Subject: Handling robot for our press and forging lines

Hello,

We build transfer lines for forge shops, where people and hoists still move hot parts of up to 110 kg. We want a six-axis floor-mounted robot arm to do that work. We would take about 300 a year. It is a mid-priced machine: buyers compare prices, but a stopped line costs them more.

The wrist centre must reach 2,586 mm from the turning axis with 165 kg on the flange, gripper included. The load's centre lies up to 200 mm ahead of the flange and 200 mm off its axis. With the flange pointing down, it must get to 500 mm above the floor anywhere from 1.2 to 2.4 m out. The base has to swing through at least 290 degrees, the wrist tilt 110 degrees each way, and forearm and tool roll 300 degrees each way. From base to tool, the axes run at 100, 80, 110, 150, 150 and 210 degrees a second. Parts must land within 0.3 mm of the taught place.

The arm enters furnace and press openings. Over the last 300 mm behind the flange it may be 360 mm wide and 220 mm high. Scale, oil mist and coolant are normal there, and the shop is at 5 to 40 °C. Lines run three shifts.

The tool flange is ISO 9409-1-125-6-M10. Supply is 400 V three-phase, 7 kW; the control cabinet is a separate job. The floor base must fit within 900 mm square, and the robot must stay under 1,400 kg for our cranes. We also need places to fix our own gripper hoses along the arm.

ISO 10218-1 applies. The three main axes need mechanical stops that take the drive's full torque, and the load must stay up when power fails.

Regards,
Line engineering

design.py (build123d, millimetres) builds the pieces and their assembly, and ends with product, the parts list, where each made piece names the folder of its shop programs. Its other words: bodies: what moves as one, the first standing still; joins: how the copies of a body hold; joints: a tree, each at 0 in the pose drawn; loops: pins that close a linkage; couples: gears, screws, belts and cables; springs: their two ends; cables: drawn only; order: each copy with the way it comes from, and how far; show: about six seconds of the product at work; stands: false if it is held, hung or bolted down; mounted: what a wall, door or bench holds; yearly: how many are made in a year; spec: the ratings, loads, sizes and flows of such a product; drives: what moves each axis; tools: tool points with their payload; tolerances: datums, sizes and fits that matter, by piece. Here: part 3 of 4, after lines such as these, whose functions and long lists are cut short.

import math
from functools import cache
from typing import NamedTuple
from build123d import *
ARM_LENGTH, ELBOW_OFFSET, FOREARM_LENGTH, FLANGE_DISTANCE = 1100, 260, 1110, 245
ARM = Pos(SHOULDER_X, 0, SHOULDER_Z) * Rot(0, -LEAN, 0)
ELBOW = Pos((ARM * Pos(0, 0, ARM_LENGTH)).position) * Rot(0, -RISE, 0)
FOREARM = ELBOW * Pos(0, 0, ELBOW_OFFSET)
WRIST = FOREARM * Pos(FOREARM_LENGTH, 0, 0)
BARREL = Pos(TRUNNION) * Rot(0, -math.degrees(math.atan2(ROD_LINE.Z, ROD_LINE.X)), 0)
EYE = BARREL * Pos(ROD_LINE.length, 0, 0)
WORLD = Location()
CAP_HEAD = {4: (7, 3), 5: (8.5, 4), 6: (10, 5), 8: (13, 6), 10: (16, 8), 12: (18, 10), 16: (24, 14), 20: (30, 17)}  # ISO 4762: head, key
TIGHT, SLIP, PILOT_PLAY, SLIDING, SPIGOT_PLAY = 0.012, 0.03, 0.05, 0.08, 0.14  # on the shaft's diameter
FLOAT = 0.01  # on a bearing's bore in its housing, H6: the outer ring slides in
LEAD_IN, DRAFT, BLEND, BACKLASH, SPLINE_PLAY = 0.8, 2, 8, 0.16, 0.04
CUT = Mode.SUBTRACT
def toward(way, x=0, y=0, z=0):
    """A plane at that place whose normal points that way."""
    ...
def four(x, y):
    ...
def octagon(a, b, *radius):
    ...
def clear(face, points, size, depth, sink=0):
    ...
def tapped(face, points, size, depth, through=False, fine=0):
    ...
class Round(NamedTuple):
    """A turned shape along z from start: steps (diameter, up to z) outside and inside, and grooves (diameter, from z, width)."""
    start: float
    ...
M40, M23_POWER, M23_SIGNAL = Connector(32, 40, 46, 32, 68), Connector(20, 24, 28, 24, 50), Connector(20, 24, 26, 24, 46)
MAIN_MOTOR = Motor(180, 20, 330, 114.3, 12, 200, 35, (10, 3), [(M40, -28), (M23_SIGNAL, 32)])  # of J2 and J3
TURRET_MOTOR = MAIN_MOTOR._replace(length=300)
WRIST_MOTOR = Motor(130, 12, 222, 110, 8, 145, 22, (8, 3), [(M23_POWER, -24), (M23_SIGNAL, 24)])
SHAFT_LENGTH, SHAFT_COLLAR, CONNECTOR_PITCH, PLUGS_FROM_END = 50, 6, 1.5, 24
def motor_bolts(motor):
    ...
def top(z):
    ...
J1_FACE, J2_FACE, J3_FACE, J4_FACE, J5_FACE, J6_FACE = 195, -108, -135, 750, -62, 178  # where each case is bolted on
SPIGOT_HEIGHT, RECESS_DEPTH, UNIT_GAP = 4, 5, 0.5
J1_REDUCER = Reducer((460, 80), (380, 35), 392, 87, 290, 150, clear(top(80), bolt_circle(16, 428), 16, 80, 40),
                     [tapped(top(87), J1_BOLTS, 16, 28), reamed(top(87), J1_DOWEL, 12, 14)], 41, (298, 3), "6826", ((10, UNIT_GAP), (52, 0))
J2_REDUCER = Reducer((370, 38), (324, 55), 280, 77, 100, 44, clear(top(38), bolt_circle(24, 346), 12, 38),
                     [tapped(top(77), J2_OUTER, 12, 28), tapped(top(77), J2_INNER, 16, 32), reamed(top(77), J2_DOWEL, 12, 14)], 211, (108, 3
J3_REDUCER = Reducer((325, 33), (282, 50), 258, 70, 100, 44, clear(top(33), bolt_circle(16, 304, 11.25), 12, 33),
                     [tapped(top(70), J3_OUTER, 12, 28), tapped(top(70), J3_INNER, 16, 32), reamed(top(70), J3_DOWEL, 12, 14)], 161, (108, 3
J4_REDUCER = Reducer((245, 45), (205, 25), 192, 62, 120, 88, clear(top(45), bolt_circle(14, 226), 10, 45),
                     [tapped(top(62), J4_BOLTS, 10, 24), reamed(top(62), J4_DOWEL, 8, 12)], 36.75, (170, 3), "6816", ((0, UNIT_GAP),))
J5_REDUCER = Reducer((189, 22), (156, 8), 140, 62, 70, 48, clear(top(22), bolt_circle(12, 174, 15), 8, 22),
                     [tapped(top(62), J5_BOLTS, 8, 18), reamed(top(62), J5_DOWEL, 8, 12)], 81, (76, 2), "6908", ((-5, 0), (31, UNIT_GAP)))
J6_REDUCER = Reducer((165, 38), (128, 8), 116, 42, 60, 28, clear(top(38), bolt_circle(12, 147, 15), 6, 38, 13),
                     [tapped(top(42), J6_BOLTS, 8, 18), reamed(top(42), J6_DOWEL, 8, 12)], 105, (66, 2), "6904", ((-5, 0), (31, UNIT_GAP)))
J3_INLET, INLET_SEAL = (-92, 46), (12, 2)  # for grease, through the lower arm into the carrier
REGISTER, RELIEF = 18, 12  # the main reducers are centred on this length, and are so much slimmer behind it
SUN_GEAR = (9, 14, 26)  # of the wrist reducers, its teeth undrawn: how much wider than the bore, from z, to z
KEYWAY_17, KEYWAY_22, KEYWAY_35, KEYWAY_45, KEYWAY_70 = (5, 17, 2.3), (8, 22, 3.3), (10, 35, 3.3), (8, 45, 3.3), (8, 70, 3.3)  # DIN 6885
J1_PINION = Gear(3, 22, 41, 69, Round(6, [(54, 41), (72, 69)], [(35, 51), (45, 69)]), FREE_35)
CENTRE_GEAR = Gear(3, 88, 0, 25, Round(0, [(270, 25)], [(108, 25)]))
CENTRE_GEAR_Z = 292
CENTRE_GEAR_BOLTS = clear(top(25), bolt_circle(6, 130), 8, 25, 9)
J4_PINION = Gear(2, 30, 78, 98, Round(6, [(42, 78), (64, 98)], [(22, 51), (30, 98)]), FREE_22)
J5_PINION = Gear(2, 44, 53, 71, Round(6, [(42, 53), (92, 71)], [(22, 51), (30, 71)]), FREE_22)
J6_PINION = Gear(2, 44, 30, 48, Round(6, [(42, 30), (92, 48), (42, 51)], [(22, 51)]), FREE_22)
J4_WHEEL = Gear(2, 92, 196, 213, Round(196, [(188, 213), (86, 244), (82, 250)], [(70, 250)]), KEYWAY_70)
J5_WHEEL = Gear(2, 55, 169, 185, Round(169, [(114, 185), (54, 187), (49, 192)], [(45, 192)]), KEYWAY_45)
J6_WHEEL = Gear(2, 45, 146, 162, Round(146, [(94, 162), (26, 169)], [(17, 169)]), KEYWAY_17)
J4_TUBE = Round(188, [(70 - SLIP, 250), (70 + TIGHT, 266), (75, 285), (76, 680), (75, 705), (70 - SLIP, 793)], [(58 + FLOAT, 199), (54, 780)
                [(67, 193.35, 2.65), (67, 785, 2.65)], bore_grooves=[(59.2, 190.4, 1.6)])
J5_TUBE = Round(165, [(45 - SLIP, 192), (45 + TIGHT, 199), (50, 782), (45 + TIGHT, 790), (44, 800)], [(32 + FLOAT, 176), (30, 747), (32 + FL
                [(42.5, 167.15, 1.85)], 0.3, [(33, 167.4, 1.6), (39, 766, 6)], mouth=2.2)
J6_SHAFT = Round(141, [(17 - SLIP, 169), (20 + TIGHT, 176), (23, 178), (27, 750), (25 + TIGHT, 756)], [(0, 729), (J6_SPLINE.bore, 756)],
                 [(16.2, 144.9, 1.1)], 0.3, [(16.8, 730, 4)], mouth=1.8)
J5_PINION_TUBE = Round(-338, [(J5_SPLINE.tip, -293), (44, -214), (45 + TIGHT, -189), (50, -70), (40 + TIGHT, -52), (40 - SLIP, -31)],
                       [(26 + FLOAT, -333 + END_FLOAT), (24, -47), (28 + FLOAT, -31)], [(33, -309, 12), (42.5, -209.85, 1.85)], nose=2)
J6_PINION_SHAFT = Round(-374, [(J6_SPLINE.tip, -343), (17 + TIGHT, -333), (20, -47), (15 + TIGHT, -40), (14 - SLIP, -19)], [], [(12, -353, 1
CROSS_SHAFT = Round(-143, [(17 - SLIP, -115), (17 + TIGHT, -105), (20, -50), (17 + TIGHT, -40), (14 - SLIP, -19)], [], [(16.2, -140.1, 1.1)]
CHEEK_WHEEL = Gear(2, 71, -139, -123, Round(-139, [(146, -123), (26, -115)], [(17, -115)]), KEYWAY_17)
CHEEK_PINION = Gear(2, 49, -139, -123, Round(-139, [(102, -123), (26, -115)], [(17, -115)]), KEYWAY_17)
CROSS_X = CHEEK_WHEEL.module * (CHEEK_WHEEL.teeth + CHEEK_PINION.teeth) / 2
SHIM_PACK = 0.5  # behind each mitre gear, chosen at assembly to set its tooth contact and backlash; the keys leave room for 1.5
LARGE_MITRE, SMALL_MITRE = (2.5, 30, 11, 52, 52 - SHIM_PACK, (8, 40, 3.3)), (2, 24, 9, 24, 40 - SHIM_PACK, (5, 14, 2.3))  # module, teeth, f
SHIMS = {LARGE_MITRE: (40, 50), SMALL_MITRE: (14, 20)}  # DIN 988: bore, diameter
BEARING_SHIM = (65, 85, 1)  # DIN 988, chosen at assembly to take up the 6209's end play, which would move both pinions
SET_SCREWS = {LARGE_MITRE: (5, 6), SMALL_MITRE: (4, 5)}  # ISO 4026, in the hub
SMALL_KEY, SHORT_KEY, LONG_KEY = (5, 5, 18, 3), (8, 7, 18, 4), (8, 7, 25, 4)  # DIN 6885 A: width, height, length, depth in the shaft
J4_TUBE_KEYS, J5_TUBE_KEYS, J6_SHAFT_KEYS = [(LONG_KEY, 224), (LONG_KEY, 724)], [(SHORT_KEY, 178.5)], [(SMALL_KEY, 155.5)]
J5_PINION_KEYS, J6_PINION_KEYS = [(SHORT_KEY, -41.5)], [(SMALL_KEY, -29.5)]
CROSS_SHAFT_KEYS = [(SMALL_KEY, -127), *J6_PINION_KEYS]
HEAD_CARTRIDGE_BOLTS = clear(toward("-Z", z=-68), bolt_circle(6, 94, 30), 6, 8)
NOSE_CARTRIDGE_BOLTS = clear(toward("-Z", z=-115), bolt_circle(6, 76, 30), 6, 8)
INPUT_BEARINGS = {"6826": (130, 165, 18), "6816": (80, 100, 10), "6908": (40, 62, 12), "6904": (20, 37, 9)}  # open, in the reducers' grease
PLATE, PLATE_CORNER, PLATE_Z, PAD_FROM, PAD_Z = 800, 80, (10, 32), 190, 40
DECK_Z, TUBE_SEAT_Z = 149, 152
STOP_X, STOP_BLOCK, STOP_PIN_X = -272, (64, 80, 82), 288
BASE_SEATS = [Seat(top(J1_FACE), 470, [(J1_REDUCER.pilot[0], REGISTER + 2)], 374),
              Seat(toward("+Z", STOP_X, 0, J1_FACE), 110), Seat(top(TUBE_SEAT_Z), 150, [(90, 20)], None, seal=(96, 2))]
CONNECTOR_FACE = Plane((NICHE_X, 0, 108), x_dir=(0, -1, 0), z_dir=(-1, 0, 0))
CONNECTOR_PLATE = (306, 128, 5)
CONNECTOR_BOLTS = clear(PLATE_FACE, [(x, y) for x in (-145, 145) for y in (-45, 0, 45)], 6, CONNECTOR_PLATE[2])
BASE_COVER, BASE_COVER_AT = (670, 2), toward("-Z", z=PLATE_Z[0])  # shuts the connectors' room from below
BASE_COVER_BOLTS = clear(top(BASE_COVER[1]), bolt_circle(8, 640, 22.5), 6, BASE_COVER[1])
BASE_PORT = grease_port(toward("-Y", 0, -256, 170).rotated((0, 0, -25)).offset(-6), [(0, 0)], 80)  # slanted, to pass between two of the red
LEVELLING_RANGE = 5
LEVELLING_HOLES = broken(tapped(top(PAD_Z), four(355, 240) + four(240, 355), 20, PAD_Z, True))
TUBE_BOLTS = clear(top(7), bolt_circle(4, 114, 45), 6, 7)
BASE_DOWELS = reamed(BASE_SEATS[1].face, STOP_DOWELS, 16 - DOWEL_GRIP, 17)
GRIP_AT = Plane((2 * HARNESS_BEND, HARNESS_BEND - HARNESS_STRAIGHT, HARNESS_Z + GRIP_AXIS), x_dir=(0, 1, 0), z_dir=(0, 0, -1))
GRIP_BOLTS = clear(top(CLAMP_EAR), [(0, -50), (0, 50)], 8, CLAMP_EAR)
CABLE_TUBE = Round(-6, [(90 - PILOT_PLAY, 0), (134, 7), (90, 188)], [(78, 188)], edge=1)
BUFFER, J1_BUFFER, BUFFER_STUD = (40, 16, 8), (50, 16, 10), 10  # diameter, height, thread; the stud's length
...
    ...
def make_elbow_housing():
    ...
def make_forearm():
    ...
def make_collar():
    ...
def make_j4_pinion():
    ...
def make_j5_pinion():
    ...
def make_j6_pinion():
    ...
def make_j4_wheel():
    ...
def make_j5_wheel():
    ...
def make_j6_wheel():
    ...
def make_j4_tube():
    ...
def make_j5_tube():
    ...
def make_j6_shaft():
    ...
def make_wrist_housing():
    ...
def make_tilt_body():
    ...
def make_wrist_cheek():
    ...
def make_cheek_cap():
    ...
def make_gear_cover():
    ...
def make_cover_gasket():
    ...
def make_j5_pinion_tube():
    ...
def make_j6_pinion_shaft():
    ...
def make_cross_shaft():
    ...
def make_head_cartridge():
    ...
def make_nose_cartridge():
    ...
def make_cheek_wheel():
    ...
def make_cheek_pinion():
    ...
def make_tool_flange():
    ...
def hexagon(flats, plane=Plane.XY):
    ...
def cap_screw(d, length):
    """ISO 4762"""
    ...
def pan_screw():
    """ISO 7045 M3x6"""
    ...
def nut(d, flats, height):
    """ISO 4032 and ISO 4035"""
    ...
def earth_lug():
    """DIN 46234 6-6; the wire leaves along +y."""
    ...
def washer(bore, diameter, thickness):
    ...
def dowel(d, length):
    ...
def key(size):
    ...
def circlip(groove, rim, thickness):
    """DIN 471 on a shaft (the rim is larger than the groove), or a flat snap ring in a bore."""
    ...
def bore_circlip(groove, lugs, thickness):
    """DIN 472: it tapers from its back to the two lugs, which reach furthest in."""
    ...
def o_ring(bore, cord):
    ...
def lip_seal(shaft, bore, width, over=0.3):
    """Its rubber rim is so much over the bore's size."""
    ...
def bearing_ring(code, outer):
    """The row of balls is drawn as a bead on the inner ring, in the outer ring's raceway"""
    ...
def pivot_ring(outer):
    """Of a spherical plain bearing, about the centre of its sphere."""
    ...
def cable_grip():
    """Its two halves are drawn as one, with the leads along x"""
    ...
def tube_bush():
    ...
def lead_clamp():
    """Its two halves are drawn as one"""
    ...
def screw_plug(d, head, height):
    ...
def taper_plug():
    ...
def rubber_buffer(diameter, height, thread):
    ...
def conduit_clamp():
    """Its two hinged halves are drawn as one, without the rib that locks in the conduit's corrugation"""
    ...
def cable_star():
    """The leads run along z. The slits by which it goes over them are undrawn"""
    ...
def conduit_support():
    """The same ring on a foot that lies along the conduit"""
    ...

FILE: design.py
def panel_socket():
    width, length, height = SOCKET_BODY
    end = length / 2 - 10.5
    with BuildPart() as socket:
        extrude(outline([(x, y, 3) for x, y in four(width / 2, length / 2)]), SOCKET_FLANGE)
        extrude(outline([(x, y, 4) for x, y in four(width / 2 - 0.5, end)]), height)
        with BuildSketch(top(height - 14)):
            with Locations((LEVER_REACH / 2 - 2, 0)):
                RectangleRounded(LEVER_REACH + 4, 2 * end + 3, 4)
            with Locations((LEVER_REACH / 2 - 7, 0)):
                Rectangle(LEVER_REACH - 2, 2 * end - 1, mode=CUT)
        extrude(amount=8)
        insert = [(x, y, 3) for x, y in four(SOCKET_CUTOUT[0] / 2 - 1, SOCKET_CUTOUT[1] / 2 - 1)]
        extrude(outline(insert), -SOCKET_TAIL)
        extrude(outline(insert, top(height - 12)), 12, mode=CUT)
        drill(clear(top(SOCKET_FLANGE), SOCKET_BOLTS, 4, SOCKET_FLANGE))
    return socket.part


def junction_box():
    length, width, height = JUNCTION_BOX
    with BuildPart() as box:
        add(slab(outline([(x, y, 8) for x, y in four(length / 2, width / 2)]), height, 2))
        extrude(outline([(x, y, 8) for x, y in four(length / 2 - 9, width / 2 + 18)]), JUNCTION_BOLTS.depth)
        for flats, y, z in GLANDS.values():
            extrude(hexagon(flats, toward("+X", length / 2, y, z)), GLAND_LENGTH)
        drill(JUNCTION_BOLTS)
    return box.part


def reducer_case(unit):
    (flange, thick), (pilot, long) = unit.flange, unit.pilot
    core, step, (seal, cord) = min(unit.carrier, pilot - 24), unit.out - 45, pilot_seal(unit)
    body = [(pilot - 2, unit.out - 7)] if unit.out - 7 > thick else []
    end, slim = max(thick, unit.out - 7), [(pilot - RELIEF, -REGISTER)] if long > REGISTER else []
    bore = [(core + 2 * UNIT_GAP, step - UNIT_GAP)] if core < unit.carrier else []
    with BuildPart() as case:
        revolve_round(Round(-long, [*slim, (pilot - (SPIGOT_PLAY if slim else PILOT_PLAY), 0), (flange, thick), *body], [*bore, (unit.carrier + 2 * UNIT_GAP, end)], [(seal, seal_height(unit) - 0.7 * cord, 1.4 * cord)], 1))
        if unit is J1_REDUCER:  # scallops round the bolt heads
            extrude([oblong(60, 27, top(thick - unit.bolts.sink)).moved(Rot(0, 0, math.degrees(math.atan2(y, x))) * Pos(math.hypot(x, y) + 16.5, 0)) for x, y in unit.bolts.points], thick, mode=CUT)
        drill(unit.bolts)
    return case.part


def seal_height(unit):
    return -min(unit.pilot[1], REGISTER) / 2


def pilot_seal(unit):
    cord = 3 if unit.pilot[1] > 10 else 2
    return round(unit.pilot[0] - 1.6 * cord), cord


def ring_seats(unit, outer):
    """For the rings of the input's bearings: diameter, from z, width."""
    if not unit.bearing:
        return []
    bore, diameter, width = INPUT_BEARINGS[unit.bearing]
    return [(diameter + FLOAT, z - play, width + 2 * play) if outer else (bore + TIGHT, z, width) for z, play in unit.seats]


def reducer_carrier(unit):
    core = min(unit.carrier, unit.pilot[0] - 24)
    steps = [(core, unit.out - 45)] if core < unit.carrier else []
    end = unit.out + SPIGOT_HEIGHT
    wider, z0, z1 = SUN_GEAR
    room = [(unit.bore, z0 - UNIT_GAP), (unit.bore + wider + 2 * UNIT_GAP, z1 + UNIT_GAP)] if unit in (J4_REDUCER, J5_REDUCER, J6_REDUCER) else []
    with BuildPart() as carrier:
        revolve_round(Round(-unit.pilot[1], [*steps, (unit.carrier, unit.out), (unit.spigot - PILOT_PLAY, end)], [*room, (unit.bore, end)], bore_grooves=ring_seats(unit, True)))
        seal_groove(*unit.seal, top(unit.out))
        drill(*unit.taps)
        if unit is J3_REDUCER:
            inlet = toward("+Z", *J3_INLET, unit.out)
            ring(0, 8, -unit.out - unit.pilot[1], 0, inlet, CUT)
            seal_groove(*INLET_SEAL, inlet)
    return carrier.part


def input_gear(length):
    """Of the J2 and J3 reducers: it sits on the motor's shaft."""
    with BuildPart() as gear:
        revolve_round(Round(SHAFT_COLLAR, [(60, 60), (43, length)], [(MAIN_MOTOR.shaft, SHAFT_LENGTH + 1), (13.5, length)]))
        broach(KEYWAY_35, SHAFT_COLLAR, SHAFT_LENGTH)
    return gear.part


def j4_input():
    with BuildPart() as sleeve:
        revolve_round(Round(-45, [(J4_REDUCER.bore - 2 * UNIT_GAP, 35)], [(70, 35)], ring_seats(J4_REDUCER, False)))
        ring(80, J4_REDUCER.bore + SUN_GEAR[0], *SUN_GEAR[1:])
        broach(KEYWAY_70, -45, -10)
    return sleeve.part


def mitre_input(unit, mitre, distance):
    """Of the J5 and J6 reducers: a stub for a mitre gear whose apex lies that far behind the case's face."""
    shoulder, bore, (wider, z0, z1) = mitre[4] + SHIM_PACK, mitre[5][1], SUN_GEAR
    shaft, seats = unit.bore - 2 * UNIT_GAP, [(d, -distance - z - width, width) for d, z, width in ring_seats(unit, False)]
    return Round(seats[-1][1] - 3, [(shaft, -distance - z1), (unit.bore + wider, -distance - z0), (shaft, -shoulder), (bore - SLIP, -shoulder + 21)], grooves=seats)


def rotor(motor, gap=0):
    drum, end = motor.square / 2 + gap, -motor.length + 12 - gap / 2
    return [(drum * 0.6, end + 8 + gap), (20 + gap, end + 50 - gap), (drum, end + 58 + gap), (motor.shaft + gap, end + 85 - gap), (drum, -45 + gap), (motor.shaft + 8 + gap, SHAFT_COLLAR)], end


def motor_shaft(motor):
    """With its rotor, brake disc and encoder disc."""
    steps, end = rotor(motor)
    with BuildPart() as shaft:
        revolve_round(Round(end, [*steps, (motor.shaft - SLIP, SHAFT_LENGTH)]))
        extrude(oblong(32, motor.key[0] - 0.04, Plane((motor.shaft / 2 - 3, 0, 28), x_dir=(0, 0, 1), z_dir=(1, 0, 0))), 3 + motor.key[1])
        drill(shaft_tap(motor))
    return shaft.part


def shaft_tap(motor):
    return tapped(top(SHAFT_LENGTH), [(0, 0)], motor.bolt, 26)


def plug_taps(motor):
    face = toward("+X", motor.square / 2, 0, PLUGS_FROM_END - motor.length)
    return [tapped(face, [(offset, 0)], connector.thread, 10, fine=CONNECTOR_PITCH) for connector, offset in motor.plugs]


def face_seal(motor):
    return round(motor.pilot + 6), 3


def motor_case(motor):
    half = motor.square / 2
    flat = (motor.bolt_circle - CAP_HEAD[motor.bolt][0] - 4) / math.sqrt(2) - half + 1
    steps, end = rotor(motor, 1)
    seal, cord = face_seal(motor)
    with BuildPart() as case:
        extrude(outline(octagon(half, half * 0.8, 3)), -motor.plate)
        extrude(outline(octagon(half - 1, flat, 3)), -motor.length)
        for z in (0.6, 0.8):  # seams at the brake and the encoder
            extrude(outline(four(half + 1, half + 1), top(-z * motor.length)).cut(outline(octagon(half - 2, flat - 0.4, 3), top(-z * motor.length))), 1, mode=CUT)
        wide, high = (max(abs(offset) * k + connector.body / 2 + 1 for connector, offset in motor.plugs) for k in (1, 0))
        extrude(outline([(u, v, 4) for u, v in four(wide, high)], plug_taps(motor)[0].face), -motor.square / 5)
        ring(0, motor.pilot - PILOT_PLAY, -1, 5, edge=0.5)
        ring(seal - 1, seal + 2 * cord + 1, -0.8 * cord, 1, mode=CUT)
        revolve_round(Round(end, steps, edge=0), mode=CUT)
        drill(clear(top(0), motor_bolts(motor), motor.bolt, motor.plate - 1.9), *plug_taps(motor))
    return case.part


def motor_plug(connector):
    """The lead leaves along +x."""
    thread, body, collar, height, reach = connector
    with BuildPart() as plug:
        turn([(thread / 2, -8), (thread / 2, 0), (body / 2, 0), (body / 2, height + body / 2 - 3), (body / 2 - 3, height + body / 2 + 1)])
        revolve_round(Round(0, [(body - 3, 0.4 * reach), (collar, 0.7 * reach), (body - 3, reach)], edge=1), toward("+X", z=height))
    return plug.part


def mitre_gear(mitre):
    """Straight teeth on a 45 degree cone; z = 0 is the apex and a tooth stands on +x."""
    module, teeth, face, hub, back, keyway = mitre
    radius, lean = module * teeth / 2, math.sqrt(0.5)
    toe = 1 - face * lean / radius
    at = lambda h, k: ((radius + h * lean) * k, (h * lean - radius) * k)  # radius and z, h above the pitch cone
    flank = [(h * module, half_tooth(module, teeth / lean, radius / lean + h * module, BACKLASH / 2) / lean) for h in (-1.4, -0.6, 0, 0.5, 1)]
    (r0, z0), (r1, z1) = at(-1.25 * module, toe - 0.002), at(-1.25 * module, 1.002)
    points = lambda k: [(at(h, k)[0], at(h, k)[0] * math.tan(math.radians(a)), at(h, k)[1]) for h, a in flank + [(h, -a) for h, a in flank[::-1]]]
    tooth = Solid.make_loft([Wire.make_polygon(points(k)) for k in (1, toe)], True)
    with BuildPart() as gear:
        revolve(outline([(keyway[1] / 2, z0), (r0, z0), (r1, z1), (r1 - 2, z1 - 2), (hub / 2, z1 - 2), (hub / 2, -back), (keyway[1] / 2 + 0.4, -back), (keyway[1] / 2, 0.4 - back)], Plane.XZ), Axis.Z)
        with PolarLocations(0, teeth):
            add(tooth, clean=False)
        broach(keyway, -back, z0)
        drill(hub_tap(mitre))
    return gear.part


def hub_tap(mitre):
    return tapped(toward("+Y", 0, mitre[3] / 2, 5 - mitre[4]), [(0, 0)], *SET_SCREWS[mitre], True)


def set_screw(d, length):
    """ISO 4026"""
    with BuildPart() as screw:
        turn([(d / 3, -length), (d / 2, d / 6 - length), (d / 2, 0)])
        extrude(hexagon(d / 2), -d / 2, mode=CUT)
    return screw.part


# ================================================================ where every copy sits
def spun(plane, angle=0):
    return (plane.location if isinstance(plane, Plane) else plane) * Rot(0, 0, angle)


def up(place, z):
    return spun(place) * Pos(0, 0, z)


def axis_of(place):
    return Plane(place).z_dir


def in_mesh(place, teeth, mate, mate_teeth, pitch_point):
    """Turns a gear so that it meshes with its mate, which is already placed."""
    angle = lambda at: math.degrees(math.atan2(*list(Plane(at).to_local_coords(pitch_point))[1::-1]))
    way = 1 if axis_of(place).dot(axis_of(mate)) < -0.5 else -1
    return spun(place, angle(place) - (0.5 + way * angle(mate) * mate_teeth / 360) * 360 / teeth)


def spur_mesh(place, gear, mate, mate_gear):
    return in_mesh(place, gear.teeth, mate, mate_gear.teeth, (place.position + mate.position) / 2)


def mitre_mesh(place, mate, mitre):
    return in_mesh(place, mitre[1], mate, mitre[1], place.position - axis_of(place) - axis_of(mate))


def motor_place(frame, seat, plugs):
    return frame * Plane(seat.origin, x_dir=plugs, z_dir=-seat.z_dir).location


MOTOR_AT = {"J1": motor_place(WORLD, J1_MOTOR_AT, (0, 1, 0)), "J2": motor_place(WORLD, J2_MOTOR_AT, (-1, 0, 0)), "J3": motor_place(ELBOW, J3_MOTOR_AT, (0, 0, 1)),
            **{axis: motor_place(ELBOW, WRIST_MOTOR_AT[axis], plugs) for axis, plugs in (("J4", (0, 0, -1)), ("J5", (0, 1, 0)), ("J6", (0, 1, 0)))}}
MOTOR_KINDS = {"Turret": (TURRET_MOTOR, ["J1"]), "Main": (MAIN_MOTOR, ["J2", "J3"]), "Wrist": (WRIST_MOTOR, ["J4", "J5", "J6"])}
MOTORS = {axis: motor for motor, axes in MOTOR_KINDS.values() for axis in axes}
CONNECTORS = {name: [(axis, k) for axis, motor in MOTORS.items() for k, (size, _) in enumerate(motor.plugs) if size is connector]
              for name, connector in (("Power plug", M40), ("Wrist power plug", M23_POWER), ("Motor plug", M23_SIGNAL))}
MOTOR_ON = {axis: "turret" if axis < "J3" else "elbow" for axis in MOTOR_AT}
REDUCERS = {"J1": (J1_REDUCER, spun(top(J1_FACE)), "base", "turret"), "J2": (J2_REDUCER, ARM * spun(side(J2_FACE)), "turret", "arm"),
            "J3": (J3_REDUCER, ARM * Pos(0, 0, ARM_LENGTH) * spun(J3_AT), "elbow", "arm"), "J4": (J4_REDUCER, FOREARM * spun(toward("+X", J4_FACE)), "elbow", "wrist"),
            "J5": (J5_REDUCER, WRIST * spun(J5_AT), "wrist", "tilt"), "J6": (J6_REDUCER, WRIST * spun(J6_AT), "tilt", "flange")}  # carrier's place, case's body, carrier's body
CASE_AT = {**{axis: row[1] for axis, row in REDUCERS.items()}, "J2": spun(J2_AT), "J3": ELBOW * spun(J3_AT)}
SHAFTS, APEX = FOREARM * spun(toward("+X")), WRIST * spun(toward("+X"))
CENTRE_GEAR_AT = spun(top(CENTRE_GEAR_Z))
ROTOR_AT = {**MOTOR_AT, "J1": spur_mesh(MOTOR_AT["J1"], J1_PINION, CENTRE_GEAR_AT, CENTRE_GEAR),
            **{axis: spur_mesh(MOTOR_AT[axis], pinion, SHAFTS, wheel) for axis, pinion, wheel in (("J4", J4_PINION, J4_WHEEL), ("J5", J5_PINION, J5_WHEEL), ("J6", J6_PINION, J6_WHEEL))}}
HEAD_CARTRIDGE_AT, NOSE_CARTRIDGE_AT = WRIST * spun(toward("-Y")), WRIST * spun(toward("-Y", CROSS_X))
J5_INPUT_AT = mitre_mesh(WRIST * spun(toward("+Y")), APEX, LARGE_MITRE)
HEAD_SHAFT_AT = mitre_mesh(HEAD_CARTRIDGE_AT, APEX, SMALL_MITRE)
NOSE_SHAFT_AT = spur_mesh(NOSE_CARTRIDGE_AT, CHEEK_PINION, HEAD_SHAFT_AT, CHEEK_WHEEL)
J6_INPUT_AT = mitre_mesh(WRIST * spun(toward("-X", CROSS_X)), NOSE_SHAFT_AT, SMALL_MITRE)
PLATE_AT = spun(CONNECTOR_FACE)
BOARD_PLACE = PLATE_AT * spun(toward("-Z", *BOARD_AT, CONNECTOR_PLATE[2] - POST_HEIGHT))
STOP_BLOCK_AT, STOP_PIN_AT = Pos(STOP_X, 0, J1_FACE), spun(TURRET_SEATS[1].face)
TUBE_AT, HEAD_AT, CAP_AT = spun(top(TUBE_SEAT_Z)), BARREL * spun(BARREL_SEATS[0].face), BARREL * spun(BARREL_SEATS[1].face)
GASKET_AT = WRIST * spun(toward("+Y", y=FAR_CHEEK_Y[1]))
COVER_AT, FLANGE_AT, CHEEK_CAP_AT = up(GASKET_AT, GASKET_SQUEEZED), WRIST * spun(toward("+X", FLANGE_X)), WRIST * spun(side(CHEEK_DISH[1]))
CLAMPS = [("turret", spun(at)) for at in TURRET_CLAMPS] + [("arm", ARM * spun(at)) for at in ARM_CLAMPS]
SUPPORT_PLACE = SHAFTS * spun(SUPPORT_AT)
PINS = [spun(NEAR_TRUNNION), spun(FAR_TRUNNION)]
PIVOTS = [up(frame * spun(seat.face), PIVOT_OUTER[1] / 2 - seat.bores[0][1]) for frame, seat in ((BARREL, BARREL_SEATS[2]), (BARREL, BARREL_SEATS[3]), (EYE, EYE_SEATS[1]))]
INPUT_LENGTH = {"J2": 248, "J3": 148}
J1_INPUT = Round(5, [(J1_REDUCER.bore - 2 * UNIT_GAP, CENTRE_GEAR_Z - J1_FACE), (108 - PILOT_PLAY, CENTRE_GEAR_Z - J1_FACE + 6)], [(96, CENTRE_GEAR_Z - J1_FACE + 6)],
                 ring_seats(J1_REDUCER, False))
J1_INPUT_TAPS = tapped(top(CENTRE_GEAR_Z - J1_FACE), CENTRE_GEAR_BOLTS.points, 8, 17)
SOCKET_TAIL, LUG_REACH = 20, 16
EARTH_AT = PLATE_AT * Pos(*EARTH_STUD[0]) * Rot(0, 180, 0)


def on(body, *places):
    return [(body, place) for place in places]


def heads(body, frame, *patterns):
    return on(body, *(frame * place for holes in patterns for place in holes.heads))


def pinned(body, frame, holes, sunk):
    return on(body, *(up(frame * place, -sunk) for place in holes.places))


def flange_bolts(axis):
    motor = MOTORS[axis]
    return heads(MOTOR_ON[axis], MOTOR_AT[axis], clear(toward("-Z", z=-motor.plate), motor_bolts(motor), motor.bolt, motor.plate))


def plugs(axis):
    return [spun(MOTOR_AT[axis] * holes.places[0], 90) for holes in plug_taps(MOTORS[axis])]


def flipped(place, z):
    return up(place, z) * Rot(180, 0, 0)


def in_groove(place, seal):
    return up(place, -0.3 * seal[1])


def plugged(body, frame, *ports):
    return [copy for port in ports for copy in pinned(body, frame, port[0], 1)]


# All screws are class 12.9 and are set in medium-strength thread locker.
SCREWS = {  # name: thread, length, copies, painted over
    "Levelling screw": (20, PAD_Z + LEVELLING_RANGE, pinned("base", WORLD, LEVELLING_HOLES, -LEVELLING_RANGE), False),
    "Base cover screw": (6, 12, heads("base", spun(BASE_COVER_AT), BASE_COVER_BOLTS), False),
    "Tube screw": (6, 16, heads("base", TUBE_AT, TUBE_BOLTS), False),
    "Stop block screw": (16, 90, heads("base", STOP_BLOCK_AT, STOP_BLOCK_HOLES[0]), False),
    "Connector plate screw": (6, 12, heads("base", PLATE_AT, CONNECTOR_BOLTS), False),
    "Socket screw": (4, 10, heads("base", up(PLATE_AT, SOCKET_FLANGE), SOCKET_HOLES), False),
    "Earth stud": (6, 16, heads("base", PLATE_AT, EARTH_HOLE), False),
    **{f"{axis} case screw": (REDUCERS[axis][0].bolts.size, length, heads(REDUCERS[axis][2], CASE_AT[axis], REDUCERS[axis][0].bolts), axis > "J1")
       for axis, length in (("J1", 65), ("J2", 60), ("J3", 55), ("J4", 65), ("J5", 35), ("J6", 35))},
    **{f"{axis} motor screw": (motor.bolt, 35 if axis < "J4" else 25, flange_bolts(axis), False) for axis, motor in MOTORS.items()},
    "Centre gear screw": (8, 30, heads("centre gear", CENTRE_GEAR_AT, CENTRE_GEAR_BOLTS), False),
    "J1 pinion screw": (12, 25, on("J1 rotor", up(ROTOR_AT["J1"], SHAFT_LENGTH + 5)), False),
    "J2 input screw": (12, 220, on("J2 rotor", up(ROTOR_AT["J2"], INPUT_LENGTH["J2"])), False),
    "J3 input screw": (12, 120, on("J3 rotor", up(ROTOR_AT["J3"], INPUT_LENGTH["J3"])), False),
    "Wrist pinion screw": (8, 25, [(f"{axis} rotor", up(ROTOR_AT[axis], SHAFT_LENGTH + 4)) for axis in WRIST_MOTORS], False),
    "Turret screw": (16, 60, heads("turret", WORLD, TURRET_BOLTS), True),
    "Shoulder screw M12": (12, 50, heads("arm", ARM, ARM_BOLTS[0]), True),
    "Shoulder screw M16": (16, 50, heads("arm", ARM, ARM_BOLTS[1]), True),
    "Elbow screw M12": (12, 50, heads("arm", ARM, ARM_BOLTS[2]), True),
    "Elbow screw M16": (16, 50, heads("arm", ARM, ARM_BOLTS[3]), True),
    "Pad screw": (6, 12, [copy for pad in PADS for copy in heads("arm", ARM * spun(pad), PAD_BOLTS)], False),
    "Clamp screw": (8, 30, [copy for body, at in CLAMPS for copy in heads(body, at, CLAMP_BOLTS)], False),
    "Grip screw": (8, 30, heads("base", spun(GRIP_AT), GRIP_BOLTS), False),
    "Lead clamp screw": (6, 30, [copy for at in LEAD_CLAMPS.values() for copy in heads("turret", spun(at), LEAD_CLAMP_BOLT)], False),
    "Support screw": (8, 20, heads("elbow", SUPPORT_PLACE, SUPPORT_BOLTS), False),
    "Trunnion screw": (8, 20, [copy for at in PINS for copy in heads("turret", at, TRUNNION_BOLTS)], True),
    "Rod pin screw": (6, 16, heads("arm", ARM * spun(ROD_PIN_AT), ROD_PIN_BOLTS), True),
    "Head screw": (12, 45, heads("barrel", HEAD_AT, HEAD_HOLES), True),
    "Rear cap screw": (6, 16, heads("barrel", CAP_AT, REAR_CAP_BOLTS), True),
    "Junction box screw": (6, 12, heads("elbow", ELBOW * spun(JUNCTION_AT), JUNCTION_BOLTS), False),
    "Forearm screw": (10, 50, heads("elbow", SHAFTS, FOREARM_FLANGE), True),
    "Collar screw": (10, 40, heads("wrist", SHAFTS, COLLAR_BOLTS), False),
    "Wrist screw": (10, 35, heads("wrist", WRIST, WRIST_FLANGE), True),
    "Head cartridge screw": (6, 16, heads("wrist", HEAD_CARTRIDGE_AT, HEAD_CARTRIDGE_BOLTS), False),
    "Nose cartridge screw": (6, 16, heads("tilt", NOSE_CARTRIDGE_AT, NOSE_CARTRIDGE_BOLTS), False),
    "Cheek screw M8": (8, 35, heads("tilt", WRIST, CHEEK_BOLTS[0]), False),
    "Cheek screw M12": (12, 55, heads("tilt", WRIST, CHEEK_BOLTS[1]), True),
    "Cheek cap screw": (6, 20, on("tilt", up(CHEEK_CAP_AT, CHEEK_CAP.inside[0][1])), False),
    "Cover screw": (5, 16, heads("tilt", COVER_AT, COVER_HOLES[0]), True),
    "Flange screw": (8, 30, heads("flange", FLANGE_AT, FLANGE_BOLTS), False),
}

BEARING_SEATS = {  # bearing: place, then body and copy for the inner and for the outer ring
    "6914": [(up(SHAFTS, 250), "J4 tube", "J4 tube-1", "elbow", "Forearm-1")],
    "6809": [(up(SHAFTS, z), "J5 tube", "J5 tube-1", "J4 tube", "J4 tube-1") for z in (192, 782)],
    "6804": [(up(SHAFTS, 169), "J6 shaft", "J6 shaft-1", "J5 tube", "J5 tube-1")],
    "6705": [(up(SHAFTS, 750), "J6 shaft", "J6 shaft-1", "J5 tube", "J5 tube-1")],
    "6209": [(up(APEX, -208), "J5 pinion", "J5 pinion tube-1", "wrist", "Wrist housing-1")],
    "6208": [(up(APEX, -70), "J5 pinion", "J5 pinion tube-1", "wrist", "Wrist housing-1")],
    **{code: [(up(APEX, z), "J6 pinion", "J6 pinion shaft-1", "J5 pinion", "J5 pinion tube-1")] for code, z in (("6803", -338), ("6902", -47))},
    "6003": [(up(at, z), *rest) for at, *rest in ((HEAD_SHAFT_AT, "head shaft", "Cross shaft-1", "wrist", "Head cartridge-1"),
                                                   (NOSE_SHAFT_AT, "nose shaft", "Cross shaft-2", "tilt", "Nose cartridge-1")) for z in (-115, -50)],
    "6912": [(up(HEAD_CARTRIDGE_AT, -107), "wrist", "Head cartridge-1", "tilt", "Tilt body-1")],
}
J5_INPUT, J6_INPUT = mitre_input(J5_REDUCER, LARGE_MITRE, -J5_FACE), mitre_input(J6_REDUCER, SMALL_MITRE, J6_FACE - CROSS_X)
INPUT_BODIES = {"J1": "centre gear", "J4": "J4 tube", "J5": "J5 input", "J6": "J6 input"}
KEYED_SHAFTS = [("J4 tube-1", "J4 tube", SHAFTS, J4_TUBE, J4_TUBE_KEYS), ("J5 tube-1", "J5 tube", SHAFTS, J5_TUBE, J5_TUBE_KEYS),
                ("J6 shaft-1", "J6 shaft", SHAFTS, J6_SHAFT, J6_SHAFT_KEYS), ("J5 pinion tube-1", "J5 pinion", APEX, J5_PINION_TUBE, J5_PINION_KEYS),
                ("J6 pinion shaft-1", "J6 pinion", APEX, J6_PINION_SHAFT, J6_PINION_KEYS),
                ("Cross shaft-1", "head shaft", HEAD_SHAFT_AT, CROSS_SHAFT, CROSS_SHAFT_KEYS), ("Cross shaft-2", "nose shaft", NOSE_SHAFT_AT, CROSS_SHAFT, CROSS_SHAFT_KEYS),
                ("J5 reducer input-1", "J5 input", J5_INPUT_AT, J5_INPUT, J5_PINION_KEYS), ("J6 reducer input-1", "J6 input", J6_INPUT_AT, J6_INPUT, J6_PINION_KEYS)]
KEYS = {"Small key": SMALL_KEY, "Short key": SHORT_KEY, "Long key": LONG_KEY}
KEY_SEATS = {name: [(body, at * key_place(shaft, size, z).location, copy) for copy, body, at, shaft, keys in KEYED_SHAFTS for k, z in keys if k == size] for name, size in KEYS.items()}
CIRCLIPS = {"Circlip 17": (16.2, 21, 1), "Circlip 35": (33, 41, 1.5), "Circlip 45": (42.5, 51, 1.75), "Circlip 60": (57, 69, 2), "Circlip 70": (67, 78, 2.5),
            "Snap ring 32": (33, 28.4, 1.5), "Snap ring 58": (59.2, 54.6, 1.5), "Bore circlip 85": (88.5, 71.3, 3), "Bore circlip 100": (103.5, 85.1, 3)}  # groove, rim (in a bore, at the lugs), thickness
MITRES = {"Large": (LARGE_MITRE, [("J5 pinion", APEX), ("J5 input", J5_INPUT_AT)]),
          "Small": (SMALL_MITRE, [("J6 pinion", APEX), ("head shaft", HEAD_SHAFT_AT), ("nose shaft", NOSE_SHAFT_AT), ("J6 input", J6_INPUT_AT)])}
FACE_SEALS = {  # O-ring: bore and cord, and the body and face of each groove
    **{f"{axis} output seal": (unit.seal, [(body, up(at, unit.out))]) for axis, (unit, at, _, body) in REDUCERS.items()},
    "Inlet seal": (INLET_SEAL, [("arm", REDUCERS["J3"][1] * Pos(*J3_INLET, J3_REDUCER.out))]),
    **{name: (seat.seal, [(body, frame * spun(seat.face))]) for name, body, frame, seat in (
        ("Tube flange seal", "base", WORLD, BASE_SEATS[2]), ("Forearm seal", "elbow", ELBOW, ELBOW_SEATS[2]),
        ("Neck seal", "wrist", WRIST, WRIST_SEATS[0]), ("Cartridge seal", "wrist", WRIST, WRIST_SEATS[2]))},
    **{f"{kind} motor seal": (face_seal(motor), [(MOTOR_ON[axis], MOTOR_AT[axis]) for axis in axes]) for kind, (motor, axes) in MOTOR_KINDS.items()},
}
COPIES = {
    "Base": on("base", WORLD), "Base cover": on("base", spun(BASE_COVER_AT)), "Cable tube": on("base", TUBE_AT), "Cable grip": on("base", spun(GRIP_AT)),
    "Tube bush": on("base", flipped(TUBE_AT, CABLE_TUBE.start), up(TUBE_AT, CABLE_TUBE.end)), "Lead clamp": on("turret", *map(spun, LEAD_CLAMPS.values())),
    "Stop block": on("base", STOP_BLOCK_AT), "Connector plate": on("base", PLATE_AT),
    "Battery board": on("base", BOARD_PLACE), "Panel socket": on("base", *(PLATE_AT * Pos(x, y, CONNECTOR_PLATE[2]) for x, y in SOCKETS.values())),
    "Board post": on("base", *(BOARD_PLACE * Pos(x, y, -POST_HEIGHT) for x, y in BOARD_POSTS)),
    "Board screw": on("base", *(BOARD_PLACE * Pos(x, y, BOARD[2]) for x, y in BOARD_POSTS)),
    "Earth lock washer": on("base", EARTH_AT), "Earth lug": on("base", up(EARTH_AT, 0.7)), "Earth nut": on("base", up(EARTH_AT, 1.7)),
    "Turret": on("turret", WORLD), "Stop pin": on("turret", STOP_PIN_AT), "Centre gear": on("centre gear", CENTRE_GEAR_AT),
    "Tube seal": on("turret", up(TURRET_SEATS[3].face, -12)), "Vent plug": heads("turret", WORLD, J1_VENT),
    "Lock screw": pinned("turret", WORLD, STOP_PIN_LOCK, (STOP_BOSS - STOP_PIN.outside[0][0]) / 2 - LOCK_SCREW[1]) + pinned("rod", EYE, EYE_LOCK, EYE_LOCK.face.origin.Z - EYE_THREAD.size / 2 - LOCK_SCREW[1]),
    "Lower arm": on("arm", ARM), "Pad plate": on("arm", *(ARM * spun(pad) for pad in PADS)), "Conduit clamp": CLAMPS, "Conduit support": on("elbow", SUPPORT_PLACE),
    "Cable star": on("turret", CLAMPS[0][1] * spun(toward("+X", CLAMP_WIDTH / 2 + 2, 0, CLAMP_AXIS))),
    "Trunnion pin": on("turret", *PINS), "Rod pin": on("arm", ARM * spun(ROD_PIN_AT)),
    "Balancer barrel": on("barrel", BARREL), "Balancer head": on("barrel", HEAD_AT), "Rear cap": on("barrel", CAP_AT),
    "Guide bush": on("barrel", up(HEAD_AT, BALANCER_HEAD.start), up(HEAD_AT, BALANCER_HEAD.inside[1][1])),
    "Rod wiper": on("barrel", up(HEAD_AT, BALANCER_HEAD.inside[1][1] + GUIDE_BUSH.end + 1)),
    **{f"{which.title()} spring": on("barrel", BARREL * spun(toward("+X", x - SPRING_END))) for which, (x, _) in SPRING_SEATS.items()},
    "Rod": on("rod", ROD_AT), "Piston": on("rod", ROD_AT), "Rod eye": on("rod", EYE),
    "Rod nut": on("rod", flipped(ROD_AT, PISTON.inside[0][1])), "Lock nut": on("rod", flipped(ROD_AT, PISTON.inside[0][1] - 21.5)),
    "Pivot bearing inner": list(zip(("turret", "turret", "arm"), PIVOTS)), "Pivot bearing outer": list(zip(("barrel", "barrel", "rod"), PIVOTS)),
    "Elbow housing": on("elbow", ELBOW), "Forearm": on("elbow", SHAFTS), "J4 tube seal": on("elbow", up(SHAFTS, BULKHEAD_Z - J4_SEAL[2])), "Junction box": on("elbow", ELBOW * spun(JUNCTION_AT)),
    "Gear box seal": on("elbow", up(SHAFTS * spun(FOREARM_SEATS[4].face), -FOREARM_SEATS[4].bores[0][1])),
    "Collar": on("wrist", SHAFTS), "Wrist housing": on("wrist", WRIST), "Head cartridge": on("wrist", HEAD_CARTRIDGE_AT),
    "Tilt body": on("tilt", WRIST), "Wrist cheek": on("tilt", WRIST), "Cheek cap": on("tilt", CHEEK_CAP_AT), "Nose cartridge": on("tilt", NOSE_CARTRIDGE_AT),
    "Cover gasket": on("tilt", GASKET_AT), "Gear cover": on("tilt", COVER_AT), "Cheek seal": on("tilt", flipped(HEAD_CARTRIDGE_AT, -FAR_CHEEK_Y[0])),
    "Tool flange": on("flange", FLANGE_AT),
    **{f"{axis} pinion": on(f"{axis} rotor", ROTOR_AT[axis]) for axis in ("J1", "J4", "J5", "J6")},
    "J4 wheel": on("J4 tube", SHAFTS), "J5 wheel": on("J5 tube", SHAFTS), "J6 wheel": on("J6 shaft", SHAFTS),
    "J4 tube": on("J4 tube", SHAFTS), "J5 tube": on("J5 tube", SHAFTS), "J6 shaft": on("J6 shaft", SHAFTS),
    "J5 pinion tube": on("J5 pinion", APEX), "J6 pinion shaft": on("J6 pinion", APEX),
    "Cross shaft": [("head shaft", HEAD_SHAFT_AT), ("nose shaft", NOSE_SHAFT_AT)],
    "Cheek wheel": on("cheek wheel", HEAD_SHAFT_AT), "Cheek pinion": on("nose shaft", NOSE_SHAFT_AT),
    **{f"{size} mitre gear": rows for size, (_, rows) in MITRES.items()},
    **{f"{size} shim": [(body, up(at, -mitre[4] - SHIM_PACK)) for body, at in rows] for size, (mitre, rows) in MITRES.items()},
    **{f"{size} set screw": [copy for body, at in rows for copy in heads(body, at, hub_tap(mitre))] for size, (mitre, rows) in MITRES.items()},
    **{f"{axis} reducer case": on(row[2], CASE_AT[axis]) for axis, row in REDUCERS.items()},
    **{f"{axis} reducer carrier": on(row[3], row[1]) for axis, row in REDUCERS.items()},
    **{f"{axis} reducer seal": on(row[2], up(CASE_AT[axis], seal_height(row[0]))) for axis, row in REDUCERS.items()},
    "J1 reducer input": on("centre gear", CASE_AT["J1"]), "J2 reducer input": on("J2 rotor", ROTOR_AT["J2"]), "J3 reducer input": on("J3 rotor", ROTOR_AT["J3"]),
    "J4 reducer input": on("J4 tube", CASE_AT["J4"]), "J5 reducer input": on("J5 input", J5_INPUT_AT), "J6 reducer input": on("J6 input", J6_INPUT_AT),
    **{f"{axis} input bearing {which}": on(body, *(up(CASE_AT[axis], z) for z, _ in REDUCERS[axis][0].seats))
       for axis, shaft in INPUT_BODIES.items() for which, body in (("inner", shaft), ("outer", REDUCERS[axis][3]))},
    **{f"{kind} motor": [(MOTOR_ON[axis], MOTOR_AT[axis]) for axis in axes] for kind, (_, axes) in MOTOR_KINDS.items()},
    **{f"{kind} motor shaft": [(f"{axis} rotor", ROTOR_AT[axis]) for axis in axes] for kind, (_, axes) in MOTOR_KINDS.items()},
    **{name: [(MOTOR_ON[axis], plugs(axis)[k]) for axis, k in rows] for name, rows in CONNECTORS.items()},
    **{name: [(body, in_groove(face, seal)) for body, face in rows] for name, (seal, rows) in FACE_SEALS.items()},
    "Turret shaft washer": on("J1 rotor", up(ROTOR_AT["J1"], SHAFT_LENGTH + 1)),
    "Wrist shaft washer": [(f"{axis} rotor", up(ROTOR_AT[axis], SHAFT_LENGTH + 1)) for axis in WRIST_MOTORS],
    "Dowel 12": [*(copy for axis in ("J1", "J2", "J3") for copy in pinned(REDUCERS[axis][3], REDUCERS[axis][1], REDUCERS[axis][0].taps[-1], 12)),
                 *pinned("tilt", WRIST, TILT_HOLES[2], 12)],
    "Dowel 8": [*(copy for axis in ("J4", "J5", "J6") for copy in pinned(REDUCERS[axis][3], REDUCERS[axis][1], REDUCERS[axis][0].taps[-1], 10)),
                *pinned("elbow", SHAFTS, FOREARM_HOLES[1], 10), *pinned("wrist", SHAFTS, COLLAR_HOLES[2], 11)],
    "Dowel 16": pinned("base", WORLD, BASE_DOWELS, 16), "J1 buffer": heads("base", STOP_BLOCK_AT, *STOP_BLOCK_HOLES[1:3]),
    "Buffer": heads("arm", ARM, *ARM_BUFFERS) + heads("elbow", ELBOW, *ELBOW_BUFFERS),
    "Grease plug": [*plugged("turret", WORLD, J2_PORTS), *plugged("arm", ARM, ARM_PORT), *plugged("elbow", ELBOW, *ELBOW_PORTS), *plugged("elbow", SHAFTS, J4_PORT),
                    *plugged("wrist", SHAFTS, COLLAR_PORT), *plugged("wrist", WRIST, *HEAD_PORTS), *plugged("tilt", WRIST, *NOSE_PORTS, CHEEK_PORT),
                    *plugged("tilt", COVER_AT, COVER_HOLES[1:])],
    "Black grease plug": plugged("base", WORLD, BASE_PORT) + plugged("flange", FLANGE_AT, FLANGE_HOLES[-1:]),
    "Circlip 60": on("wrist", up(HEAD_CARTRIDGE_AT, -109.5)), "Snap ring 58": on("J4 tube", up(SHAFTS, 190.5)), "Snap ring 32": on("J5 tube", up(SHAFTS, 167.5)),
    "Circlip 17": [("J6 shaft", up(SHAFTS, 145)), ("J6 pinion", up(APEX, -339)), ("head shaft", up(HEAD_SHAFT_AT, -140.05)), ("nose shaft", up(NOSE_SHAFT_AT, -140))],
    "Circlip 35": on("arm", up(ARM * spun(ROD_PIN_AT), -102.55)), "Circlip 45": [("J5 tube", up(SHAFTS, 167.25)), ("J5 pinion", up(APEX, -209.75))],
    "Circlip 70": on("J4 tube", up(SHAFTS, 193.5), up(SHAFTS, 785)), "Bore circlip 85": on("wrist", up(APEX, -211 - BEARING_SHIM[2])), "Bore circlip 100": on("elbow", up(SHAFTS, 247)),
    "Bearing shim": on("wrist", up(APEX, -208 - BEARING_SHIM[2])),
    **{f"Bearing {code} {which}": [(row[k], row[0]) for row in rows] for code, rows in BEARING_SEATS.items() for which, k in (("inner", 1), ("outer", 3))},
    **{name: [row[:2] for row in rows] for name, rows in KEY_SEATS.items()},
    **{name: row[2] for name, row in SCREWS.items()},
}


def copies(name, piece):
    return [place * piece for _, place in COPIES[name]]


def screws(name):
    return copies(name, cap_screw(*SCREWS[name][:2]))


if __name__ == "__main__":
    assembly = Compound(children=[
        *copies("Base", make_base()),  # Base
        *copies("Base cover", make_base_cover()),  # Base cover
        *copies("Cable tube", make_cable_tube()),  # Cable tube
        *copies("Stop block", make_stop_block()),  # Stop block
        *copies("Connector plate", make_connector_plate()),  # Connector plate
        *copies("Battery board", make_battery_board()),  # Battery board
        *copies("Turret", make_turret()),  # Turret
        *copies("Stop pin", make_stop_pin()),  # Stop pin
        *copies("Centre gear", make_centre_gear()),  # Centre gear
        *copies("Lower arm", make_lower_arm()),  # Lower arm
        *copies("Pad plate", make_pad_plate()),  # Pad plate
        *copies("Trunnion pin", make_trunnion_pin()),  # Trunnion pin
        *copies("Rod pin", make_rod_pin()),  # Rod pin
        *copies("Balancer barrel", make_balancer_barrel()),  # Balancer barrel
        *copies("Balancer head", make_balancer_head()),  # Balancer head
        *copies("Rear cap", make_rear_cap()),  # Rear cap
        *copies("Guide bush", make_guide_bush()),  # Guide bush
        *copies("Outer spring", make_outer_spring()),  # Outer spring
        *copies("Middle spring", make_middle_spring()),  # Middle spring
        *copies("Inner spring", make_inner_spring()),  # Inner spring
        *copies("Rod", make_rod()),  # Rod
        *copies("Piston", make_piston()),  # Piston
        *copies("Rod eye", make_rod_eye()),  # Rod eye
        *copies("Elbow housing", make_elbow_housing()),  # Elbow housing
        *copies("Forearm", make_forearm()),  # Forearm
        *copies("Collar", make_collar()),  # Collar
        *copies("Wrist housing", make_wrist_housing()),  # Wrist housing
        *copies("Head cartridge", make_head_cartridge()),  # Head cartridge
        *copies("Tilt body", make_tilt_body()),  # Tilt body
        *copies("Wrist cheek", make_wrist_cheek()),  # Wrist cheek
        *copies("Cheek cap", make_cheek_cap()),  # Cheek cap
        *copies("Nose cartridge", make_nose_cartridge()),  # Nose cartridge
        *copies("Cover gasket", make_cover_gasket()),  # Cover gasket
        *copies("Gear cover", make_gear_cover()),  # Gear cover
        *copies("Tool flange", make_tool_flange()),  # Tool flange
        *copies("J1 pinion", make_j1_pinion()),  # J1 pinion
        *copies("J4 pinion", make_j4_pinion()),  # J4 pinion
        *copies("J5 pinion", make_j5_pinion()),  # J5 pinion
        *copies("J6 pinion", make_j6_pinion()),  # J6 pinion
        *copies("J4 wheel", make_j4_wheel()),  # J4 wheel
        *copies("J5 wheel", make_j5_wheel()),  # J5 wheel
        *copies("J6 wheel", make_j6_wheel()),  # J6 wheel
        *copies("J4 tube", make_j4_tube()),  # J4 tube
        *copies("J5 tube", make_j5_tube()),  # J5 tube
        *copies("J6 shaft", make_j6_shaft()),  # J6 shaft
        *copies("J5 pinion tube", make_j5_pinion_tube()),  # J5 pinion tube
        *copies("J6 pinion shaft", make_j6_pinion_shaft()),  # J6 pinion shaft
        *copies("Cross shaft", make_cross_shaft()),  # Cross shaft
        *copies("Cheek wheel", make_cheek_wheel()),  # Cheek wheel
        *copies("Cheek pinion", make_cheek_pinion()),  # Cheek pinion
        *copies("Cable grip", cable_grip()),  # Cable grip
        *copies("Tube bush", tube_bush()),  # Tube bush
        *copies("Lead clamp", lead_clamp()),  # Lead clamp
        *copies("Panel socket", panel_socket()),  # Panel socket
        *copies("Board post", washer(3, 4.2, POST_HEIGHT)),  # Board post
        *copies("Board screw", pan_screw()),  # Board screw
        *copies("Earth lock washer", washer(6.4, 11, 0.7)),  # Earth lock washer
        *copies("Earth lug", earth_lug()),  # Earth lug
        *copies("Earth nut", nut(6, 10, 5.2)),  # Earth nut
        *copies("Tube seal", lip_seal(90, 110, 12)),  # Tube seal
        *copies("Vent plug", screw_plug(16, 30, 14)),  # Vent plug
        *copies("Lock screw", set_screw(*LOCK_SCREW)),  # Lock screw
        *copies("Conduit clamp", conduit_clamp()),  # Conduit clamp
        *copies("Cable star", cable_star()),  # Cable star
        *copies("Conduit support", conduit_support()),  # Conduit support
        *copies("Rod wiper", lip_seal(50, 60, 6, over=0.9)),  # Rod wiper
        *copies("Rod nut", nut(24, 36, 21.5)),  # Rod nut
        *copies("Lock nut", nut(24, 36, 12)),  # Lock nut
        *copies("Pivot bearing inner", pivot_ring(False)),  # Pivot bearing inner
        *copies("Pivot bearing outer", pivot_ring(True)),  # Pivot bearing outer
        *copies("J4 tube seal", lip_seal(*J4_SEAL)),  # J4 tube seal
        *copies("Gear box seal", lip_seal(*BOX_SEAL)),  # Gear box seal
        *copies("Junction box", junction_box()),  # Junction box
        *copies("Cheek seal", lip_seal(68, 85, 8)),  # Cheek seal
        *copies("Large mitre gear", mitre_gear(LARGE_MITRE)),  # Large mitre gear
        *copies("Small mitre gear", mitre_gear(SMALL_MITRE)),  # Small mitre gear
        *copies("Large shim", washer(*SHIMS[LARGE_MITRE], SHIM_PACK)),  # Large shim
        *copies("Small shim", washer(*SHIMS[SMALL_MITRE], SHIM_PACK)),  # Small shim
        *copies("Bearing shim", washer(*BEARING_SHIM)),  # Bearing shim
        *copies("Large set screw", set_screw(*SET_SCREWS[LARGE_MITRE])),  # Large set screw
        *copies("Small set screw", set_screw(*SET_SCREWS[SMALL_MITRE])),  # Small set screw
        *copies("J1 reducer case", reducer_case(J1_REDUCER)),  # J1 reducer case
        *copies("J2 reducer case", reducer_case(J2_REDUCER)),  # J2 reducer case
        *copies("J3 reducer case", reducer_case(J3_REDUCER)),  # J3 reducer case
        *copies("J4 reducer case", reducer_case(J4_REDUCER)),  # J4 reducer case
        *copies("J5 reducer case", reducer_case(J5_REDUCER)),  # J5 reducer case
        *copies("J6 reducer case", reducer_case(J6_REDUCER)),  # J6 reducer case
        *copies("J1 reducer carrier", reducer_carrier(J1_REDUCER)),  # J1 reducer carrier
        *copies("J2 reducer carrier", reducer_carrier(J2_REDUCER)),  # J2 reducer carrier
        *copies("J3 reducer carrier", reducer_carrier(J3_REDUCER)),  # J3 reducer carrier
        *copies("J4 reducer carrier", reducer_carrier(J4_REDUCER)),  # J4 reducer carrier
        *copies("J5 reducer carrier", reducer_carrier(J5_REDUCER)),  # J5 reducer carrier
        *copies("J6 reducer carrier", reducer_carrier(J6_REDUCER)),  # J6 reducer carrier
        *copies("J1 reducer seal", o_ring(*pilot_seal(J1_REDUCER))),  # J1 reducer seal
        *copies("J2 reducer seal", o_ring(*pilot_seal(J2_REDUCER))),  # J2 reducer seal
        *copies("J3 reducer seal", o_ring(*pilot_seal(J3_REDUCER))),  # J3 reducer seal
        *copies("J4 reducer seal", o_ring(*pilot_seal(J4_REDUCER))),  # J4 reducer seal
        *copies("J5 reducer seal", o_ring(*pilot_seal(J5_REDUCER))),  # J5 reducer seal
        *copies("J6 reducer seal", o_ring(*pilot_seal(J6_REDUCER))),  # J6 reducer seal
        *copies("J1 reducer input", turned(J1_INPUT, J1_INPUT_TAPS)),  # J1 reducer input
        *copies("J2 reducer input", input_gear(INPUT_LENGTH["J2"])),  # J2 reducer input

        *copies("J3 reducer input", input_gear(INPUT_LENGTH["J3"])),  # J3 reducer input
        *copies("J4 reducer input", j4_input()),  # J4 reducer input
        *copies("J5 reducer input", keyed(J5_INPUT, J5_PINION_KEYS)),  # J5 reducer input
        *copies("J6 reducer input", keyed(J6_INPUT, J6_PINION_KEYS)),  # J6 reducer input
        *copies("J1 input bearing inner", bearing_ring(J1_REDUCER.bearing, False)),  # J1 input bearing inner
        *copies("J1 input bearing outer", bearing_ring(J1_REDUCER.bearing, True)),  # J1 input bearing outer
        *copies("J4 input bearing inner", bearing_ring(J4_REDUCER.bearing, False)),  # J4 input bearing inner
        *copies("J4 input bearing outer", bearing_ring(J4_REDUCER.bearing, True)),  # J4 input bearing outer
        *copies("J5 input bearing inner", bearing_ring(J5_REDUCER.bearing, False)),  # J5 input bearing inner
        *copies("J5 input bearing outer", bearing_ring(J5_REDUCER.bearing, True)),  # J5 input bearing outer
        *copies("J6 input bearing inner", bearing_ring(J6_REDUCER.bearing, False)),  # J6 input bearing inner
        *copies("J6 input bearing outer", bearing_ring(J6_REDUCER.bearing, True)),  # J6 input bearing outer
        *copies("Turret motor", motor_case(TURRET_MOTOR)),  # Turret motor
        *copies("Main motor", motor_case(MAIN_MOTOR)),  # Main motor
        *copies("Wrist motor", motor_case(WRIST_MOTOR)),  # Wrist motor
        *copies("Turret motor shaft", motor_shaft(TURRET_MOTOR)),  # Turret motor shaft
        *copies("Main motor shaft", motor_shaft(MAIN_MOTOR)),  # Main motor shaft
        *copies("Wrist motor shaft", motor_shaft(WRIST_MOTOR)),  # Wrist motor shaft
        *copies("Power plug", motor_plug(M40)),  # Power plug
        *copies("Wrist power plug", motor_plug(M23_POWER)),  # Wrist power plug
        *copies("Motor plug", motor_plug(M23_SIGNAL)),  # Motor plug
        *copies("J1 output seal", o_ring(*FACE_SEALS["J1 output seal"][0])),  # J1 output seal
        *copies("J2 output seal", o_ring(*FACE_SEALS["J2 output seal"][0])),  # J2 output seal
        *copies("J3 output seal", o_ring(*FACE_SEALS["J3 output seal"][0])),  # J3 output seal
        *copies("J4 output seal", o_ring(*FACE_SEALS["J4 output seal"][0])),  # J4 output seal
        *copies("J5 output seal", o_ring(*FACE_SEALS["J5 output seal"][0])),  # J5 output seal
        *copies("J6 output seal", o_ring(*FACE_SEALS["J6 output seal"][0])),  # J6 output seal
        *copies("Inlet seal", o_ring(*FACE_SEALS["Inlet seal"][0])),  # Inlet seal
        *copies("Tube flange seal", o_ring(*FACE_SEALS["Tube flange seal"][0])),  # Tube flange seal
        *copies("Forearm seal", o_ring(*FACE_SEALS["Forearm seal"][0])),  # Forearm seal
        *copies("Neck seal", o_ring(*FACE_SEALS["Neck seal"][0])),  # Neck seal
        *copies("Cartridge seal", o_ring(*FACE_SEALS["Cartridge seal"][0])),  # Cartridge seal
        *copies("Turret motor seal", o_ring(*FACE_SEALS["Turret motor seal"][0])),  # Turret motor seal
        *copies("Main motor seal", o_ring(*FACE_SEALS["Main motor seal"][0])),  # Main motor seal
        *copies("Wrist motor seal", o_ring(*FACE_SEALS["Wrist motor seal"][0])),  # Wrist motor seal
        *copies("Turret shaft washer", washer(13.5, 44, 4)),  # Turret shaft washer
        *copies("Wrist shaft washer", washer(9, 28, 3)),  # Wrist shaft washer
        *copies("Dowel 16", dowel(16, 32)),  # Dowel 16
        *copies("Dowel 12", dowel(12, 24)),  # Dowel 12
        *copies("Dowel 8", dowel(8, 18)),  # Dowel 8
        *copies("J1 buffer", rubber_buffer(*J1_BUFFER)),  # J1 buffer
        *copies("Buffer", rubber_buffer(*BUFFER)),  # Buffer
        *copies("Grease plug", taper_plug()),  # Grease plug
        *copies("Black grease plug", taper_plug()),  # Black grease plug
        *copies("Circlip 60", circlip(*CIRCLIPS["Circlip 60"])),  # Circlip 60
        *copies("Snap ring 58", circlip(*CIRCLIPS["Snap ring 58"])),  # Snap ring 58
        *copies("Snap ring 32", circlip(*CIRCLIPS["Snap ring 32"])),  # Snap ring 32
        *copies("Circlip 17", circlip(*CIRCLIPS["Circlip 17"])),  # Circlip 17
        *copies("Circlip 35", circlip(*CIRCLIPS["Circlip 35"])),  # Circlip 35
        *copies("Circlip 45", circlip(*CIRCLIPS["Circlip 45"])),  # Circlip 45
        *copies("Circlip 70", circlip(*CIRCLIPS["Circlip 70"])),  # Circlip 70
        *copies("Bore circlip 85", bore_circlip(*CIRCLIPS["Bore circlip 85"])),  # Bore circlip 85
        *copies("Bore circlip 100", bore_circlip(*CIRCLIPS["Bore circlip 100"])),  # Bore circlip 100
        *copies("Bearing 6914 inner", bearing_ring("6914", False)),  # Bearing 6914 inner
        *copies("Bearing 6914 outer", bearing_ring("6914", True)),  # Bearing 6914 outer
        *copies("Bearing 6809 inner", bearing_ring("6809", False)),  # Bearing 6809 inner
        *copies("Bearing 6809 outer", bearing_ring("6809", True)),  # Bearing 6809 outer
        *copies("Bearing 6804 inner", bearing_ring("6804", False)),  # Bearing 6804 inner
        *copies("Bearing 6804 outer", bearing_ring("6804", True)),  # Bearing 6804 outer
        *copies("Bearing 6705 inner", bearing_ring("6705", False)),  # Bearing 6705 inner
        *copies("Bearing 6705 outer", bearing_ring("6705", True)),  # Bearing 6705 outer
        *copies("Bearing 6209 inner", bearing_ring("6209", False)),  # Bearing 6209 inner
        *copies("Bearing 6209 outer", bearing_ring("6209", True)),  # Bearing 6209 outer
        *copies("Bearing 6208 inner", bearing_ring("6208", False)),  # Bearing 6208 inner
        *copies("Bearing 6208 outer", bearing_ring("6208", True)),  # Bearing 6208 outer
        *copies("Bearing 6803 inner", bearing_ring("6803", False)),  # Bearing 6803 inner
        *copies("Bearing 6803 outer", bearing_ring("6803", True)),  # Bearing 6803 outer
        *copies("Bearing 6902 inner", bearing_ring("6902", False)),  # Bearing 6902 inner
        *copies("Bearing 6902 outer", bearing_ring("6902", True)),  # Bearing 6902 outer
        *copies("Bearing 6003 inner", bearing_ring("6003", False)),  # Bearing 6003 inner
        *copies("Bearing 6003 outer", bearing_ring("6003", True)),  # Bearing 6003 outer
        *copies("Bearing 6912 inner", bearing_ring("6912", False)),  # Bearing 6912 inner
        *copies("Bearing 6912 outer", bearing_ring("6912", True)),  # Bearing 6912 outer
        *copies("Small key", key(SMALL_KEY)),  # Small key
        *copies("Short key", key(SHORT_KEY)),  # Short key
        *copies("Long key", key(LONG_KEY)),  # Long key
        *screws("Levelling screw"),  # Levelling screw
        *screws("Base cover screw"),  # Base cover screw
        *screws("Tube screw"),  # Tube screw
        *screws("Stop block screw"),  # Stop block screw
        *screws("Connector plate screw"),  # Connector plate screw
        *screws("Socket screw"),  # Socket screw
        *screws("Earth stud"),  # Earth stud
        *screws("J1 case screw"),  # J1 case screw
        *screws("J2 case screw"),  # J2 case screw
        *screws("J3 case screw"),  # J3 case screw
        *screws("J4 case screw"),  # J4 case screw
        *screws("J5 case screw"),  # J5 case screw
        *screws("J6 case screw"),  # J6 case screw
        *screws("J1 motor screw"),  # J1 motor screw
        *screws("J2 motor screw"),  # J2 motor screw
        *screws("J3 motor screw"),  # J3 motor screw
        *screws("J4 motor screw"),  # J4 motor screw
        *screws("J5 motor screw"),  # J5 motor screw
        *screws("J6 motor screw"),  # J6 motor screw
        *screws("Centre gear screw"),  # Centre gear screw
        *screws("J1 pinion screw"),  # J1 pinion screw
        *screws("J2 input screw"),  # J2 input screw
        *screws("J3 input screw"),  # J3 input screw
        *screws("Wrist pinion screw"),  # Wrist pinion screw
        *screws("Turret screw"),  # Turret screw
        *screws("Shoulder screw M12"),  # Shoulder screw M12
        *screws("Shoulder screw M16"),  # Shoulder screw M16
        *screws("Elbow screw M12"),  # Elbow screw M12
        *screws("Elbow screw M16"),  # Elbow screw M16
        *screws("Pad screw"),  # Pad screw
        *screws("Clamp screw"),  # Clamp screw
        *screws("Grip screw"),  # Grip screw
        *screws("Lead clamp screw"),  # Lead clamp screw
        *screws("Support screw"),  # Support screw
        *screws("Trunnion screw"),  # Trunnion screw
        *screws("Rod pin screw"),  # Rod pin screw
        *screws("Head screw"),  # Head screw
        *screws("Rear cap screw"),  # Rear cap screw
        *screws("Junction box screw"),  # Junction box screw
        *screws("Forearm screw"),  # Forearm screw
        *screws("Collar screw"),  # Collar screw
        *screws("Wrist screw"),  # Wrist screw
        *screws("Head cartridge screw"),  # Head cartridge screw
        *screws("Nose cartridge screw"),  # Nose cartridge screw
        *screws("Cheek screw M8"),  # Cheek screw M8
        *screws("Cheek screw M12"),  # Cheek screw M12
        *screws("Cheek cap screw"),  # Cheek cap screw
        *screws("Cover screw"),  # Cover screw
        *screws("Flange screw"),  # Flange screw
    ])


# ================================================================ the product
ORANGE, BLACK = "#f08c1e paint", "black paint"
IRON, GEAR_STEEL = "ductile iron", "case-hardening steel 16MnCr5"
